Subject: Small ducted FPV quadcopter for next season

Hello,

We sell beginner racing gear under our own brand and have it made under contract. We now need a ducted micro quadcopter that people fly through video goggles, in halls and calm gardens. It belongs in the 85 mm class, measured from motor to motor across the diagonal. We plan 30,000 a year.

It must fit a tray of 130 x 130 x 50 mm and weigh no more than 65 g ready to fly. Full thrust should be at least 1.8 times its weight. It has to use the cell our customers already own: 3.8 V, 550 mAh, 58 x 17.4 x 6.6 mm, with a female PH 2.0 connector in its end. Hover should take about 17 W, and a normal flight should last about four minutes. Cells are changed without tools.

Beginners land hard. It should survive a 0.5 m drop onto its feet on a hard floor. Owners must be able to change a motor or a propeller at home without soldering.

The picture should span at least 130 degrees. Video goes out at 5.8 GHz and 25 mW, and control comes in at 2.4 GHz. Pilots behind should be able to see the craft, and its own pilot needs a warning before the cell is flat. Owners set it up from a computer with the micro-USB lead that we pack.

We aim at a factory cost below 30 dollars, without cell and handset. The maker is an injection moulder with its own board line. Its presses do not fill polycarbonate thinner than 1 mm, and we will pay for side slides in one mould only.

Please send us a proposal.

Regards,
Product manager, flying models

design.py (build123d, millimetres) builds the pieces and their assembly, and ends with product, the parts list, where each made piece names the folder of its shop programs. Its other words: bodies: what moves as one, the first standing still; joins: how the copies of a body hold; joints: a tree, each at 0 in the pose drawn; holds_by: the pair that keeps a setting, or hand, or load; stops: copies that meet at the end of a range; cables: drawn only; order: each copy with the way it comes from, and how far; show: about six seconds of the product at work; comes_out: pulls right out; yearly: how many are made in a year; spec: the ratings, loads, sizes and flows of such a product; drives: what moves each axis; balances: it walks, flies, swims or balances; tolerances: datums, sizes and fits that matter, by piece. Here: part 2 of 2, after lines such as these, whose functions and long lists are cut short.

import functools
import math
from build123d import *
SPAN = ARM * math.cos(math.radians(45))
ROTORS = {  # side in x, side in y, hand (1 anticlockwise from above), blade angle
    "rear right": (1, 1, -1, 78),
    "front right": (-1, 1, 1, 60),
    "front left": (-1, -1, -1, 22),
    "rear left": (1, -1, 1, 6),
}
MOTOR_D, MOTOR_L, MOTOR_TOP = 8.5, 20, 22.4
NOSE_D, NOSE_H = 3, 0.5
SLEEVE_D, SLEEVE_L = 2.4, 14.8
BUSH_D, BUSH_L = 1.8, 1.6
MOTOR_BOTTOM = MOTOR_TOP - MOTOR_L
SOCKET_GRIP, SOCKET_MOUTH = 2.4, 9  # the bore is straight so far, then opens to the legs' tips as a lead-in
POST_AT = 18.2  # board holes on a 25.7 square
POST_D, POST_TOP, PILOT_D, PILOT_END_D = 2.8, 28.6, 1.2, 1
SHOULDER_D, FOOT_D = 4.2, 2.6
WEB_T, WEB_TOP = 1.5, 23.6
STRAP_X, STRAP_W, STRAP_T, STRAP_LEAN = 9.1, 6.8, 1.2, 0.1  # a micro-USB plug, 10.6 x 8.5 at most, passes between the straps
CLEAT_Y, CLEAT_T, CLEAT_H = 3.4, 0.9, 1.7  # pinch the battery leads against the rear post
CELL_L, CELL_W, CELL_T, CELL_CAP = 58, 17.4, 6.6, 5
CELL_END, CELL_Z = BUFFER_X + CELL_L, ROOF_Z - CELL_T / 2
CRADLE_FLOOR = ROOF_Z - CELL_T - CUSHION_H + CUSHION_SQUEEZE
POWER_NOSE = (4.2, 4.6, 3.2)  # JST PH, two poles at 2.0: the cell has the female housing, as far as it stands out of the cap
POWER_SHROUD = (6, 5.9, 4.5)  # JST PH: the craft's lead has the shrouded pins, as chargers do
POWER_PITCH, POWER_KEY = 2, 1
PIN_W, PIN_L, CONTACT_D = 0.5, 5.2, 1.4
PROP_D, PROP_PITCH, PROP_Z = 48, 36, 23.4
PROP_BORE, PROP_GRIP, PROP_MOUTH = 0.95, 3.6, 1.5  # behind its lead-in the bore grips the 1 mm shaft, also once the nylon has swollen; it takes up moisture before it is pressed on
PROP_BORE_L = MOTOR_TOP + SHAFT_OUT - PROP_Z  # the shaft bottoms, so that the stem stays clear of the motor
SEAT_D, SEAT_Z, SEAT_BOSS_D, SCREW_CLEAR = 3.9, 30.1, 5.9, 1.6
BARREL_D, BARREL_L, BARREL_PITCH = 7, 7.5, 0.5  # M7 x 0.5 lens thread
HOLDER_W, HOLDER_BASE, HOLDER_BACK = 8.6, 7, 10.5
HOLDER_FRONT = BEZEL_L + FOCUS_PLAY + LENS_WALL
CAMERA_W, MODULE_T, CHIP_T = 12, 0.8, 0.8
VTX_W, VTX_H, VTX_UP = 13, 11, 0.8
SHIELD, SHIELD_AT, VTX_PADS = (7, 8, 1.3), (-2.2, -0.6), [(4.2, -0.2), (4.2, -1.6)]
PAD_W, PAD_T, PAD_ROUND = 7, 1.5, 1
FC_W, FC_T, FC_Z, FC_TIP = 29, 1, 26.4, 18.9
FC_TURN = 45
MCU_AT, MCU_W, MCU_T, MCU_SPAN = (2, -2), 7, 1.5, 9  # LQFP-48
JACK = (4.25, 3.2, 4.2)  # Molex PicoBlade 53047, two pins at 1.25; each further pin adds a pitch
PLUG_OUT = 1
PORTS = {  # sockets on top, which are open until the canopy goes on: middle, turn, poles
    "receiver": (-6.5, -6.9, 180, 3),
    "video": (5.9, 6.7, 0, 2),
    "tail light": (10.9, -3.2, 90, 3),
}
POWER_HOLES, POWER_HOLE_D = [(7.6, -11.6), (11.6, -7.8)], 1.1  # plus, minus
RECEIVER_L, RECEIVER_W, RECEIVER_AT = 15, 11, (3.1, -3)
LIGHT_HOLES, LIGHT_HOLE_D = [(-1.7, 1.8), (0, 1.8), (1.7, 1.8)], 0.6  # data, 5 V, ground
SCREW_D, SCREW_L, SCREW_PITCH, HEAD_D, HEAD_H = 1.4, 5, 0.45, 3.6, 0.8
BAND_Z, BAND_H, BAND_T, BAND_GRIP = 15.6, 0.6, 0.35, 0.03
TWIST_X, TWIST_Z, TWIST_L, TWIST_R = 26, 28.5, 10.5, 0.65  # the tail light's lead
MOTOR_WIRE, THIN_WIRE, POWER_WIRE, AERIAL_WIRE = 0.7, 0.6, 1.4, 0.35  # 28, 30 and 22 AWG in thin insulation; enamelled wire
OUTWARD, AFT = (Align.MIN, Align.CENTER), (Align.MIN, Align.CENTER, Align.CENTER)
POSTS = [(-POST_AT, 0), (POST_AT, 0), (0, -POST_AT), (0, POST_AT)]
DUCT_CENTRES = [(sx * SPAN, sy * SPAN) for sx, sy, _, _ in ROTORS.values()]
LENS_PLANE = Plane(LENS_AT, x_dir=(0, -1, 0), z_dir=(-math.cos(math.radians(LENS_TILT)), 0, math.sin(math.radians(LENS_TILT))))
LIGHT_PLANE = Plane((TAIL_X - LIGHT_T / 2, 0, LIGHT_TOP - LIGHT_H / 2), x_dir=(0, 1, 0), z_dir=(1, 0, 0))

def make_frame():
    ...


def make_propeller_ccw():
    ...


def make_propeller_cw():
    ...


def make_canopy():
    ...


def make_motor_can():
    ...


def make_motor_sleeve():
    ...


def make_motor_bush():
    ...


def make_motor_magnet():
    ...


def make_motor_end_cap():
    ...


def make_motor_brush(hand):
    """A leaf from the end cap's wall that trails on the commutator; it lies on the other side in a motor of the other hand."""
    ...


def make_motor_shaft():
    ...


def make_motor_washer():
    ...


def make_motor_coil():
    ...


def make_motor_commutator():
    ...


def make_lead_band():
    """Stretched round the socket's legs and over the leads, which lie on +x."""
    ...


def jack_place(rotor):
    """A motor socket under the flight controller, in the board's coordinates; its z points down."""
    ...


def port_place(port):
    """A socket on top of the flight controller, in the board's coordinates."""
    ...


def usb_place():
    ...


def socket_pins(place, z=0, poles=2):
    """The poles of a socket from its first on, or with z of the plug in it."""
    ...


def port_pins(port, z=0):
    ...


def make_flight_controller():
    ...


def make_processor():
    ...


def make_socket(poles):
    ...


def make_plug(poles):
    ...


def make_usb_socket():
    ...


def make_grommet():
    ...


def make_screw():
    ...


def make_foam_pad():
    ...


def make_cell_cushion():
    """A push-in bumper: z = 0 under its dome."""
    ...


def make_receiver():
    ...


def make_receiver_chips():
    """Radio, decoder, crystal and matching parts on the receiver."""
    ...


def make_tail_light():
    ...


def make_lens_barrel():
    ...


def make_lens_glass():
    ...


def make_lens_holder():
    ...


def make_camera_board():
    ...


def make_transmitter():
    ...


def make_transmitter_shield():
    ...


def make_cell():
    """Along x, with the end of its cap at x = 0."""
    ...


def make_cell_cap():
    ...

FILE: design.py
def make_cell_contact():
    """Welded to one of the cell's tabs; it lies sunk in the cap's nose."""
    with BuildPart() as contact:
        with BuildSketch(Plane.YZ.offset(-CELL_CAP)):
            Circle(CONTACT_D / 2)
        extrude(amount=CELL_CAP + POWER_NOSE[0] - 0.6)
        Box(POWER_NOSE[0], PIN_W - 0.02, PIN_W - 0.02, align=AFT, mode=Mode.SUBTRACT)
    return contact.part


def make_plug_contact():
    with BuildPart() as pin:
        with Locations((POWER_SHROUD[0] - PIN_L, 0, 0)):
            Box(PIN_L, PIN_W, PIN_W, align=AFT)
        chamfer(pin.faces().sort_by(Axis.X)[0].edges(), 0.15)
    return pin.part


def make_battery_plug():
    with BuildPart() as plug:
        Box(*POWER_SHROUD, align=AFT)
        Box(POWER_NOSE[0] + 0.2, POWER_NOSE[1] - 0.04, POWER_NOSE[2] - 0.04, align=AFT, mode=Mode.SUBTRACT)
        with Locations((0, 0, POWER_SHROUD[2] / 2)):  # keyway
            Box(POWER_NOSE[0], POWER_KEY + 0.2, 2 * POWER_KEY, align=AFT, mode=Mode.SUBTRACT)
        with BuildSketch(Plane.YZ):
            with GridLocations(POWER_PITCH, 0, 2, 1):
                Rectangle(PIN_W, PIN_W)
        extrude(amount=POWER_SHROUD[0], mode=Mode.SUBTRACT)
    return plug.part


# ---------------------------------------------------------------- places

FC_PLACE = Pos(0, 0, FC_Z) * Rot(0, 0, FC_TURN)
CAMERA_PLACE = Location(LENS_PLANE)
CAMERA_BACK = HOLDER_BACK + MODULE_T
VTX_PLACE = CAMERA_PLACE * Pos(0, VTX_UP, -CAMERA_BACK - CHIP_T - PAD_T)
RECEIVER_PLACE = FC_PLACE * Pos(*RECEIVER_AT, FC_T + MCU_T + PAD_T) * Rot(0, 0, -90)
CELL_PLACE = Pos(CELL_END, 0, CELL_Z)
POLES = [CELL_PLACE * Pos(0, side * POWER_PITCH / 2) for side in (-1, 1)]
INWARD = {rotor: Pos(sx * SPAN, sy * SPAN) * Rot(0, 0, math.degrees(math.atan2(-sy, -sx))) for rotor, (sx, sy, _, _) in ROTORS.items()}
CW_MOTORS, CCW_MOTORS = ([INWARD[rotor] * Pos(0, 0, MOTOR_TOP) for rotor in ROTORS if ROTORS[rotor][2] == hand] for hand in (-1, 1))


def propeller_places(hand):
    return [Pos(sx * SPAN, sy * SPAN, PROP_Z) * Rot(0, 0, angle) for sx, sy, own, angle in ROTORS.values() if own == hand]


# ---------------------------------------------------------------- wiring

def spot(place, x, y, z):
    return (place * Pos(x, y, z)).position


def cable(d, finish, points, start=None, end=None):
    """A wire through points; start and end are its headings at the terminals."""
    points = [Vector(p) for p in points]
    ways = [((b - a).normalized() + (c - b).normalized()) for a, b, c in zip(points, points[1:], points[2:])]
    ways = [Vector(start) if start else points[1] - points[0], *ways, Vector(end) if end else points[-1] - points[-2]]
    rounded = lambda v: [round(c, 3) for c in v]
    return {"d": d, "finish": finish, "through": [["frame", rounded(p), rounded(w.normalized())] for p, w in zip(points, ways)]}


def arch(start, end, way):
    """Points on a half circle from start to end that bulges along way."""
    start, end = Vector(start), Vector(end)
    half = (start - end) / 2
    return [end + half + half * math.cos(turn) + Vector(way) * half.length * math.sin(turn) for turn in (math.radians(30 * k) for k in range(7))]


LEAD_WAY = [  # from the end cap, well above the feet, up the socket and in under the strut: distance from the motor's axis, height, turns of twist
    (1.4, MOTOR_BOTTOM, 0), (2.4, 1.85, 0), (3.5, 1.7, 0), (4.8, 2, 0), (5.7, 2.9, 0), (6, 4.3, 0), (5.55, 8, 0.45), (5.45, 11.2, 0.95),
    (5.9, 15, 1.5), (6.8, 18, 1.85),
    (9.2, 20, 2.2), (12, 20.65, 2.6), (16, 20.7, 3.05), (20, 20.6, 3.5), (23.2, 19.7, 3.9), (26, 18.3, 4.3),
]
LEAD_LOOP, LEAD_TWIST = [(8.6, 11.5, 16.3), (5.5, 12.6, 16.8), (3.9, 13.1, 19)], (4.6, 4.9, 5.1)  # under the deck to the plug: x, y, z
POWER_BEND = 4.1
VIDEO_LOOP = [(1, -3, 36.2), (7, -2.8, 37), (13, -2.8, 35.2), (16, -0.6, 34.2), (13.4, 1.6, 35.6), (8, 2.6, 37.6), (3, 4.4, 38)]  # slack to lay the canopy beside the frame by


def motor_leads(rotor):
    """A twisted pair: red and blue for clockwise motors, white and black for the others."""
    sx, sy, hand, _ = ROTORS[rotor]
    ends = socket_pins(FC_PLACE * jack_place(rotor), JACK[2] + PLUG_OUT)
    knots = [spot(INWARD[rotor], s, 0, z) for s, z, _ in LEAD_WAY] + [Vector(sx * x, sy * y, z) for x, y, z in LEAD_LOOP] + [(ends[0] + ends[1]) / 2]
    turns = [t for _, _, t in LEAD_WAY] + [*LEAD_TWIST, LEAD_TWIST[-1] + 0.1]
    middle, across = Edge.make_spline(knots), spot(INWARD[rotor], 0, 1, 0) - spot(INWARD[rotor], 0, 0, 0)
    marks = [0, *[middle.param_at_point(k) for k in knots[1:-1]], 1]
    pair = [[], []]
    for step in range(2 * len(knots) - 3):
        k, half = divmod(step, 2)
        at, twist = (marks[k] + marks[k + half]) / 2, math.pi * (turns[k] + turns[k + half])
        way = middle % at
        across = (across - way * across.dot(way)).normalized()
        off = (across * math.cos(twist) + way.cross(across) * math.sin(twist)) * (MOTOR_WIRE / 2 + 0.02)
        pair[0].append(middle @ at + off)
        pair[1].append(middle @ at - off)
    if (pair[0][-1] - ends[0]).length > (pair[1][-1] - ends[0]).length:
        pair.reverse()
    colours = ("red", "blue") if hand < 0 else ("white", "black")
    return [cable(MOTOR_WIRE, colour + " plastic", [*wire, end], end=(0, 0, 1)) for wire, end, colour in zip(pair, ends, colours)]


def wiring():
    up, down, back = (0, 0, 1), (0, 0, -1), (1, 0, 0)
    wires = [wire for rotor in ROTORS for wire in motor_leads(rotor)]

    plug_x, plug_top = CELL_END + POWER_SHROUD[0], JACK[2] + PLUG_OUT
    poles = {port: [spot(FC_PLACE, *pin) for pin in port_pins(port, plug_top)] for port in PORTS}
    for hole, side, colour in zip(POWER_HOLES, (-1, 1), ("red", "black")):  # battery lead: round from the cell, and through a cleat on each side of the rear post
        y, lane = side * POWER_PITCH / 2, side * (CLEAT_Y + SHOULDER_D / 2) / 2
        loop = arch((plug_x, y, CELL_Z), (plug_x, lane, CELL_Z + 2 * POWER_BEND), back)
        wires.append(cable(POWER_WIRE, colour + " rubber", [*loop, (CELL_END, lane, 24.8), (23.5, lane, 24.6), (POST_AT, lane, WEB_TOP + POWER_WIRE / 2), spot(FC_PLACE, *hole, 0)], start=back, end=(-1, 0, 1.2)))

    for k, (pole, hole, colour) in enumerate(zip(poles["tail light"], LIGHT_HOLES, ("yellow", "white", "black"))):  # past the rear screw, then twisted once
        lay = [math.radians(195 - 120 * k + 90 * quarter) for quarter in range(5)]
        twist = [(TWIST_X + TWIST_L * quarter / 4, TWIST_R * math.cos(turn), TWIST_Z + TWIST_R * math.sin(turn)) for quarter, turn in enumerate(lay)]
        over = [pole + Vector(1.9, -0.9, 1.8), (17, 2.9 + 0.8 * k, 32), (22, 1 + 0.9 * k, 29.6)]
        wires.append(cable(THIN_WIRE, colour + " plastic", [pole, *over, *twist, spot(Location(LIGHT_PLANE), *hole, 0)], start=up))

    for k, (pole, colour) in enumerate(zip(poles["receiver"], ("yellow", "red", "black"))):
        end = spot(RECEIVER_PLACE, 2.7 + 2 * k, -4.7, MODULE_T)
        wires.append(cable(THIN_WIRE, colour + " plastic", [*arch(pole, (end.X, end.Y, pole.Z), up), end], start=up, end=down))

    ahead = LENS_PLANE.z_dir
    for k, (pad, pole, colour) in enumerate(zip(VTX_PADS, poles["video"], ("red", "black"))):
        loop = [(x, y, z - 0.9 * k) for x, y, z in VIDEO_LOOP]
        wires.append(cable(THIN_WIRE, colour + " plastic", [spot(VTX_PLACE, *pad, -MODULE_T), *loop, pole + Vector(0.6, -1.2, 2.8), pole], start=-ahead, end=down))
    for k, colour in enumerate(("red", "black", "yellow")):  # supply and video, from the transmitter over the top to the camera
        x, top, rise = 1.2 * (k - 1), VTX_H / 2, LENS_PLANE.y_dir
        over = arch(spot(VTX_PLACE, x, top, -MODULE_T - THIN_WIRE / 2), spot(CAMERA_PLACE, x, top + VTX_UP, THIN_WIRE / 2 - HOLDER_BACK), rise)
        wires.append(cable(THIN_WIRE, colour + " plastic", [over[0] - rise, *over, over[-1] - rise]))

    wires.append(cable(AERIAL_WIRE, "copper", [spot(RECEIVER_PLACE, -3.5, -4.9, MODULE_T), (-2.4, -4.6, 33.6), (-3.2, -9.4, 36.8), (-2, -11.2, 38.7), (4.5, -10.9, 42), (11, -10.5, 45)], start=up))
    wires.append(cable(0.9, "black rubber", [spot(VTX_PLACE, 3, VTX_H / 2 - 0.9, -MODULE_T), (2, -2.2, 40.2), (12, -0.8, 38.4), (20.5, 0, 33.6)], start=-ahead))
    return wires


if __name__ == "__main__":
    can, sleeve, bush, magnet, end_cap = make_motor_can(), make_motor_sleeve(), make_motor_bush(), make_motor_magnet(), make_motor_end_cap()
    brush_cw, brush_ccw = make_motor_brush(-1), make_motor_brush(1)
    shaft, washer, coil, commutator = make_motor_shaft(), make_motor_washer(), make_motor_coil(), make_motor_commutator()
    cw, ccw, band = make_propeller_cw(), make_propeller_ccw(), make_lead_band()
    grommet, screw, pad = make_grommet(), make_screw(), make_foam_pad()
    socket, plug, socket_3, plug_3 = make_socket(2), make_plug(2), make_socket(3), make_plug(3)
    contact, pin, cushion = make_cell_contact(), make_plug_contact(), make_cell_cushion()
    assembly = Compound(children=[
        Location() * make_frame(),  # Frame-1
        Location() * make_canopy(),  # Canopy-1
        *[place * cw for place in propeller_places(-1)],  # Propeller CW
        *[place * ccw for place in propeller_places(1)],  # Propeller CCW
        *[place * can for place in CW_MOTORS],  # Motor can CW
        *[place * sleeve for place in CW_MOTORS],  # Motor sleeve CW
        *[place * Pos(0, 0, z) * bush for place in CW_MOTORS for z in (NOSE_H, BUSH_L - SLEEVE_L)],  # Motor bush CW
        *[place * magnet for place in CW_MOTORS],  # Motor magnet CW
        *[place * end_cap for place in CW_MOTORS],  # Motor end cap CW
        *[place * Rot(0, 0, turn) * brush_cw for place in CW_MOTORS for turn in (0, 180)],  # Motor brush CW
        *[place * shaft for place in CW_MOTORS],  # Motor shaft CW
        *[place * washer for place in CW_MOTORS],  # Motor thrust washer CW
        *[place * coil for place in CW_MOTORS],  # Motor coil CW
        *[place * commutator for place in CW_MOTORS],  # Motor commutator CW
        *[place * can for place in CCW_MOTORS],  # Motor can CCW
        *[place * sleeve for place in CCW_MOTORS],  # Motor sleeve CCW
        *[place * Pos(0, 0, z) * bush for place in CCW_MOTORS for z in (NOSE_H, BUSH_L - SLEEVE_L)],  # Motor bush CCW
        *[place * magnet for place in CCW_MOTORS],  # Motor magnet CCW
        *[place * end_cap for place in CCW_MOTORS],  # Motor end cap CCW
        *[place * Rot(0, 0, turn) * brush_ccw for place in CCW_MOTORS for turn in (0, 180)],  # Motor brush CCW
        *[place * shaft for place in CCW_MOTORS],  # Motor shaft CCW
        *[place * washer for place in CCW_MOTORS],  # Motor thrust washer CCW
        *[place * coil for place in CCW_MOTORS],  # Motor coil CCW
        *[place * commutator for place in CCW_MOTORS],  # Motor commutator CCW
        *[place * Pos(0, 0, BAND_Z) * band for place in INWARD.values()],  # Lead band
        FC_PLACE * make_flight_controller(),  # Flight controller-1
        FC_PLACE * Pos(*MCU_AT, FC_T) * make_processor(),  # Processor-1
        *[FC_PLACE * jack_place(rotor) * socket for rotor in ROTORS],  # Motor socket
        *[FC_PLACE * jack_place(rotor) * plug for rotor in ROTORS],  # Motor plug
        FC_PLACE * usb_place() * make_usb_socket(),  # USB socket-1
        FC_PLACE * port_place("receiver") * socket_3,  # Receiver socket-1
        FC_PLACE * port_place("receiver") * plug_3,  # Receiver plug-1
        FC_PLACE * port_place("tail light") * socket_3,  # Tail light socket-1
        FC_PLACE * port_place("tail light") * plug_3,  # Tail light plug-1
        FC_PLACE * port_place("video") * socket,  # Video socket-1
        FC_PLACE * port_place("video") * plug,  # Video plug-1
        *[Pos(x, y, FC_Z) * grommet for x, y in POSTS],  # Grommet
        *[Pos(x, y, SEAT_Z if y else POST_TOP) * screw for x, y in POSTS],  # Screw
        FC_PLACE * Pos(*MCU_AT, FC_T + MCU_T) * pad,  # Foam pad-1
        RECEIVER_PLACE * make_receiver(),  # Receiver board-1
        RECEIVER_PLACE * make_receiver_chips(),  # Receiver chips-1
        Location(LIGHT_PLANE) * make_tail_light(),  # Tail light board-1
        CAMERA_PLACE * make_lens_barrel(),  # Camera lens barrel-1
        CAMERA_PLACE * make_lens_glass(),  # Camera lens-1
        CAMERA_PLACE * make_lens_holder(),  # Camera lens holder-1
        CAMERA_PLACE * make_camera_board(),  # Camera board-1
        VTX_PLACE * Pos(0, -VTX_UP) * pad,  # Foam pad-2
        VTX_PLACE * make_transmitter(),  # Video transmitter-1
        VTX_PLACE * make_transmitter_shield(),  # Transmitter shield-1
        *[Pos(x, 0, CRADLE_FLOOR) * cushion for x in (-STRAP_X, STRAP_X)],  # Cell cushion
        CELL_PLACE * make_cell(),  # Battery-1
        CELL_PLACE * make_cell_cap(),  # Battery cap-1
        *[place * contact for place in POLES],  # Battery contact
        CELL_PLACE * make_battery_plug(),  # Battery plug-1
        *[place * pin for place in POLES],  # Battery plug contact
    ])

MOTORS = {"CW": "coreless motor 8.5 x 20, clockwise (red and blue leads), shaft 1, 3.7 V, 2.5 A, 50000 rpm",
          "CCW": "coreless motor 8.5 x 20, anticlockwise (white and black leads), shaft 1, 3.7 V, 2.5 A, 50000 rpm"}
MOTOR_PARTS = {
    "can": {"material": "steel, nickel plated", "finish": "nickel", "grams": 1.85},
    "sleeve": {"material": "steel", "finish": "steel", "grams": 0.22},
    "bush": {"material": "sintered bronze", "finish": "bronze", "grams": 0.02},
    "magnet": {"material": "neodymium magnet", "finish": "nickel", "grams": 2.1},
    "end cap": {"material": "acetal (POM)", "finish": "black plastic", "grams": 0.14},
    "brush": {"material": "silver alloy strip", "finish": "silver", "grams": 0.003, "flexible": True},
    "shaft": {"material": "stainless steel 420", "finish": "steel", "grams": 0.14},
    "thrust washer": {"material": "PTFE", "finish": "white plastic", "grams": 0.002},
    "coil": {"material": "copper", "finish": "copper", "grams": 0.55},
    "commutator": {"material": "resin with plated segments", "finish": "brass", "grams": 0.06},
}
CAMERA = "FPV camera module 800 TVL with M7 lens holder, 5 V 0.1 A"
LENS = "board camera lens M7 x 0.5, 150 degrees"
TRANSMITTER = "video transmitter module 5.8 GHz 25 mW with supply lead, 5 V 0.18 A"
RECEIVER = "radio receiver module 2.4 GHz with lead, F.Port with telemetry, 5 V 0.03 A"
BATTERY = "lithium polymer stick battery 1S 3.8 V 0.55 Ah 50C, with female PH 2.0 connector"
PLUG = "battery plug PH 2.0, male, 2 shrouded pins"
PINK, FOUR = "#f23ca8 plastic", range(1, 5)
CELL_PARTS = ["Battery-1", "Battery cap-1", "Battery contact-1", "Battery contact-2"]
PLUG_PARTS = ["Battery plug-1", "Battery plug contact-1", "Battery plug contact-2"]
DRIVES = dict(zip(ROTORS, [("CW", 1), ("CCW", 1), ("CW", 2), ("CCW", 2)]))  # the hand and number of each rotor's motor and propeller
PROPELLERS = [f"Propeller {hand}-{n}" for hand, n in DRIVES.values()]
LEADS = {"Receiver": 3, "Video": 2, "Tail light": 3}  # poles


def rotor_parts(hand, n):
    return [f"Motor {part} {hand}-{n}" for part in ("shaft", "thrust washer", "coil", "commutator")]


def stator_parts(hand, n):
    return [f"Motor {part} {hand}-{n}" for part in ("can", "sleeve", "magnet", "end cap")] + [f"Motor {part} {hand}-{2 * n - k}" for part in ("bush", "brush") for k in (1, 0)]


def connector(name, poles):
    """The two bought pieces of a PicoBlade pair."""
    made_of = {"material": "PA6, tinned brass", "finish": "#f0ead8 plastic"}
    return {f"{name} socket": {"bought": f"board socket Molex PicoBlade 53047-0{poles}10, {poles} pins", **made_of, "grams": 0.03 * poles},
            f"{name} plug": {"bought": f"crimp plug Molex PicoBlade 51021-0{poles}00, {poles} pins", **made_of, "grams": 0.02 * poles}}


product = {
    "name": "Ducted micro FPV quadcopter, 85 mm",
    "yearly": 30000,
    "pieces": {
        "Frame": {"folder": "frame", "material": "PP", "finish": "#ecece8 plastic"},
        "Canopy": {"folder": "canopy", "material": "ABS", "finish": PINK},
        "Propeller CW": {"folder": "propeller_cw", "material": "PA6", "finish": PINK},
        "Propeller CCW": {"folder": "propeller_ccw", "material": "PA6", "finish": PINK},
        "Flight controller": {"folder": "flight_controller", "material": "FR4", "finish": "#3c1846 plastic"},
        "Tail light board": {"folder": "tail_light", "material": "FR4", "finish": "#c8c8c8 plastic"},
        "Foam pad": {"folder": "foam_pad", "material": "foam", "finish": "black foam"},
        "Cell cushion": {"bought": "push-in bumper, dome 6 x 2, for a 3 mm hole in a 1.2 mm panel, 40 Shore A", "material": "silicone", "finish": "#f4f4f0 rubber", "grams": 0.06},
        **{f"Motor {part} {hand}": {"bought": motor, **made_of} for hand, motor in MOTORS.items() for part, made_of in MOTOR_PARTS.items()},
        "Lead band": {"bought": "elastic band 8 x 0.6, clear", "material": "silicone", "finish": "#f4f4f0 rubber", "grams": 0.01},
        "Processor": {"bought": "microcontroller STM32F303CCT6, LQFP-48", "material": "epoxy package, tinned copper leads", "finish": "black plastic", "grams": 0.18},
        **{piece: entry for name, poles in {"Motor": 2, **LEADS}.items() for piece, entry in connector(name, poles).items()},
        "USB socket": {"bought": "USB micro-B socket, vertical, Molex 105133-0001", "material": "stainless steel shell, LCP", "finish": "nickel", "grams": 0.2},
        "Grommet": {"bought": "damping grommet for a 3.8 mm hole, 1 mm board", "material": "silicone", "finish": "black rubber", "grams": 0.04},
        "Screw": {"bought": "thread-forming screw for plastics 1.4 x 5, flat pan head 3.6, cross recess PH00", "material": "steel", "finish": "blackened steel", "grams": 0.1,
                  "threads": [{"male": True, "d": SCREW_D, "pitch": -SCREW_PITCH, "from": [0, 0, 0], "to": [0, 0, -SCREW_L]}]},
        "Receiver board": {"bought": RECEIVER, "material": "FR4", "finish": "#3c1846 paint", "grams": 0.4},
        "Receiver chips": {"bought": RECEIVER, "material": "epoxy packages", "finish": "black plastic", "grams": 0.2},
        "Camera lens barrel": {"bought": LENS, "material": "PC", "finish": "black plastic", "grams": 0.7,
                               "threads": [{"male": True, "d": BARREL_D, "pitch": BARREL_PITCH, "from": [0, 0, -HOLDER_FRONT], "to": [0, 0, -BARREL_L]}]},
        "Camera lens": {"bought": LENS, "material": "glass", "finish": "#303838 paint", "grams": 0.3},
        "Camera lens holder": {"bought": CAMERA, "material": "PC", "finish": "black plastic", "grams": 0.3,
                               "threads": [{"male": False, "d": BARREL_D, "pitch": BARREL_PITCH, "from": [0, 0, -HOLDER_FRONT], "to": [0, 0, 1 - HOLDER_BACK]}]},
        "Camera board": {"bought": CAMERA, "material": "FR4", "finish": "#202020 paint", "grams": 0.7},
        "Video transmitter": {"bought": TRANSMITTER, "material": "FR4", "finish": "#3c1846 paint", "grams": 0.8},
        "Transmitter shield": {"bought": TRANSMITTER, "material": "nickel silver", "finish": "nickel", "grams": 0.5},
        "Battery": {"bought": BATTERY, "material": "foil pouch, lithium polymer", "finish": "#e4e4e4 paint", "grams": 13.2},
        "Battery cap": {"bought": BATTERY, "material": "ABS", "finish": "white plastic", "grams": 0.6},
        "Battery contact": {"bought": BATTERY, "material": "tinned phosphor bronze", "finish": "nickel", "grams": 0.05},
        "Battery plug": {"bought": PLUG, "material": "PA6", "finish": "white plastic", "grams": 0.08},
        "Battery plug contact": {"bought": PLUG, "material": "tinned brass", "finish": "nickel", "grams": 0.01},
    },
    "bodies": {"frame": ["Frame-1"], **{rotor + " rotor": [f"Propeller {hand}-{n}", *rotor_parts(hand, n)] for rotor, (hand, n) in DRIVES.items()}, "cell": CELL_PARTS + PLUG_PARTS},
    "joins": [
        *[[f"Motor can {hand}-{n}", "Frame-1", "snap"] for hand, n in DRIVES.values()],  # the collar also grips the can by 0.1
        *[[f"Propeller {hand}-{n}", f"Motor shaft {hand}-{n}", "press"] for hand, n in DRIVES.values()],
        *[[f"Lead band-{n}", "Frame-1", "press"] for n in FOUR],
        *[[f"Motor socket-{n}", "Flight controller-1", "solder"] for n in FOUR],
        *[[f"Motor plug-{n}", f"Motor socket-{n}", "press"] for n in FOUR],  # all plugs are crimped on their leads, hold by a friction lock and pull out by hand
        *[[f"{name} socket-1", "Flight controller-1", "solder"] for name in ("USB", *LEADS)],
        *[[f"{name} plug-1", f"{name} socket-1", "press"] for name in LEADS],
        *[[f"Grommet-{n}", "Frame-1", "press"] for n in FOUR],
        ["Processor-1", "Flight controller-1", "solder"],
        ["Foam pad-1", "Processor-1", "glue"], ["Foam pad-1", "Receiver board-1", "glue"],  # both pads are self-adhesive tape
        ["Foam pad-2", "Camera board-1", "glue"], ["Foam pad-2", "Video transmitter-1", "glue"],
        # The lens is screwed into its holder through the nose's wall; once it is in focus, an elastic glue locks it and fills the play
        ["Camera lens barrel-1", "Canopy-1", "glue"],
        ["Camera lens-1", "Camera lens barrel-1", "glue"], ["Camera lens holder-1", "Camera board-1", "glue"],  # both come so from their makers
        ["Battery cap-1", "Battery-1", "glue"],  # the battery comes complete, its cap held on by the wrap
        ["Battery plug-1", "Battery cap-1", "press"],
        ["Tail light board-1", "Frame-1", "snap"],
        *[[f"Cell cushion-{n}", "Frame-1", "snap"] for n in (1, 2)],
    ],
    "joints": [
        *[{"name": rotor, "type": "hinge", "on": "frame", "moves": rotor + " rotor", "at": [sx * SPAN, sy * SPAN, MOTOR_TOP], "axis": [0, 0, hand]} for rotor, (sx, sy, hand, _) in ROTORS.items()],
        {"name": "cell", "type": "slide", "on": "frame", "moves": "cell", "at": [0, 0, CELL_Z], "axis": [1, 0, 0], "range": [0, CELL_L], "comes_out": True,
         "holds_by": ["Cell cushion-1", "Battery-1"]},  # both cushions grip it; unplugged, it slides out at the tail
    ],
    "stops": [{"joint": "cell", "at": 0, "between": ["Battery-1", "Frame-1"]}],
    # Each motor has 0.71 mN m an ampere and 0.52 ohm; the speed is its own at the rated torque, 1.5 A.
    #   With its propeller it hovers at 17,500 rpm and 0.8 mN m, and gives about 30 gf at full throttle: 26,000 rpm, 1.7 mN m, 2.5 A. The peak, 3.6 A, is for spinning up.
    "drives": [{"joint": rotor, "by": [f"Motor magnet {hand}-{n}", f"Motor coil {hand}-{n}"], "rated": 0.001, "peak": 0.0025, "speed": 40000 * 6, "brake": False} for rotor, (hand, n) in DRIVES.items()],
    "balances": True,
    # Rails: the cell gives 3.8 V through the battery lead, up to 4.5 A in hover, 11 A at full throttle and 15 A while all four spin up; pulling the plug cuts everything.
    #   As on craft of this class, that is more than the catalogue ratings of the PH 2.0 and PicoBlade plugs, and only the firmware stops a blocked motor.
    #   VBAT, for the motors, through fuse F1, 15 A. VSYS, 0.8 A, through fuse F2, 1.5 A, and switch Q5.
    #   U6 opens Q5 when the cell falls to 3.08 V; while the craft is armed the processor holds it shut, so that a sag in flight cuts nothing.
    #   5 V, 0.45 A, from VSYS by step-up converter U3, or from USB through diode D8. 3.1 V, 0.06 A, from the 5 V by regulator U4, for the processor and the gyro.
    #   The processor measures the cell, and warns the pilot through the receiver's telemetry and by the tail light. The cell is charged off the craft.
    #   For set-up the cell is slid out and J9 takes a micro-USB cable, which feeds all but the motors.
    # Motors: VBAT, 2.5 A each, 3.6 at the peak, switched by Q1 to Q4, through sockets J1 to J4 and a twisted pair each. They have no brake and no encoder.
    # Receiver: 5 V and F.Port by three wires and a plug in J6. Tail light: 5 V and data, shifted to 5 V by Q7, by three wires and a plug in J8.
    # Transmitter: 5 V by two wires and a plug in J7; it feeds the camera and takes its video by three more.
    # The last two cables are the aerials of receiver and transmitter. The battery lead is soldered into J5.
    "cables": wiring(),
    "tolerances": {  # the two press fits are moulded on pins that are sized at the mould's trial
        "Frame": {"features": [{"at": [x, y, MOTOR_TOP - SOCKET_GRIP / 2], "size": [-0.045, 0.045]} for x, y in DUCT_CENTRES]},
        **{name: {"features": [{"at": [0, 0, PROP_BORE_L - PROP_GRIP / 2], "size": [-0.03, 0.03]}]} for name in ("Propeller CW", "Propeller CCW")},
    },
    # Leads are no steps of their own: the battery lead and the tail light's are soldered to their loose boards, and all others come on their units
    "order": [
        {"put": ["Frame-1"]},
        {"put": ["Cell cushion-1", "Cell cushion-2"], "from": [0, 0, 1], "travel": 20},
        {"group": "controller", "steps": [
            {"put": ["Flight controller-1"]},
            {"put": ["Processor-1"], "from": [0, 0, 1], "travel": 10},
            {"put": ["USB socket-1", *[f"Motor socket-{n}" for n in FOUR]], "from": [0, 0, -1], "travel": 10},
            {"put": [f"{name} socket-1" for name in LEADS], "from": [0, 0, 1], "travel": 10},
            *[{"put": [f"Grommet-{n}"], "from": [x / POST_AT, y / POST_AT, 0], "travel": 8} for n, (x, y) in zip(FOUR, POSTS)],
            {"put": ["Foam pad-1"], "from": [0, 0, 1], "travel": 10},
            {"put": ["Receiver board-1", "Receiver chips-1"], "from": [0, 0, 1], "travel": 10}]},
        {"put": ["@controller"], "from": [0, 0, 1], "travel": 20},
        {"put": ["Screw-1", "Screw-2"], "from": [0, 0, 1], "travel": 15},
        *[{"put": stator_parts(*drive) + rotor_parts(*drive), "from": [0, 0, -1], "travel": 30} for drive in DRIVES.values()],
        {"put": [f"Motor plug-{n}" for n in FOUR], "from": [0, 0, -1], "travel": 25},
        {"put": [f"Lead band-{n}" for n in FOUR], "from": [0, 0, -1], "travel": 20},
        {"put": ["Tail light board-1"], "from": [0, 0, -1], "travel": 15},
        {"group": "head", "steps": [
            {"put": ["Canopy-1"]},
            {"group": "video", "steps": [
                {"put": ["Camera board-1", "Camera lens holder-1"]},
                {"put": ["Foam pad-2"], "from": list(-LENS_PLANE.z_dir), "travel": 10},
                {"put": ["Video transmitter-1", "Transmitter shield-1"], "from": list(-LENS_PLANE.z_dir), "travel": 10}]},
            {"put": ["@video"], "path": [list(-LENS_PLANE.z_dir), [0, 0, -20]]},
            {"put": ["Camera lens barrel-1", "Camera lens-1"], "from": list(LENS_PLANE.z_dir), "travel": 12}]},
        {"put": [f"{name} plug-1" for name in LEADS], "from": [0, 0, 1], "travel": 10},  # the head lies beside the frame, on its lead
        {"put": ["@head"], "from": [0, 0, 1], "travel": 20},
        {"put": ["Screw-3", "Screw-4"], "from": [0, 0, 1], "travel": 20},
        {"put": PROPELLERS, "from": [0, 0, 1], "travel": 15},  # an anvil between the legs backs each motor's end cap
        {"put": CELL_PARTS, "from": [1, 0, 0], "travel": 90},
        {"put": PLUG_PARTS, "from": [1, 0, 0], "travel": 30},
    ],
    "show": [
        {"light": True, "seconds": 0.5},
        {"move": {rotor: 360 for rotor in ROTORS}, "seconds": 1.5},
        {"move": {rotor: 3600 for rotor in ROTORS}, "seconds": 4, "steady": True},
    ],
    "spec": {"size": [114, 114, 45], "grams": 55, "volts": 3.8, "watts": 17, "run_hours": 0.07},
}
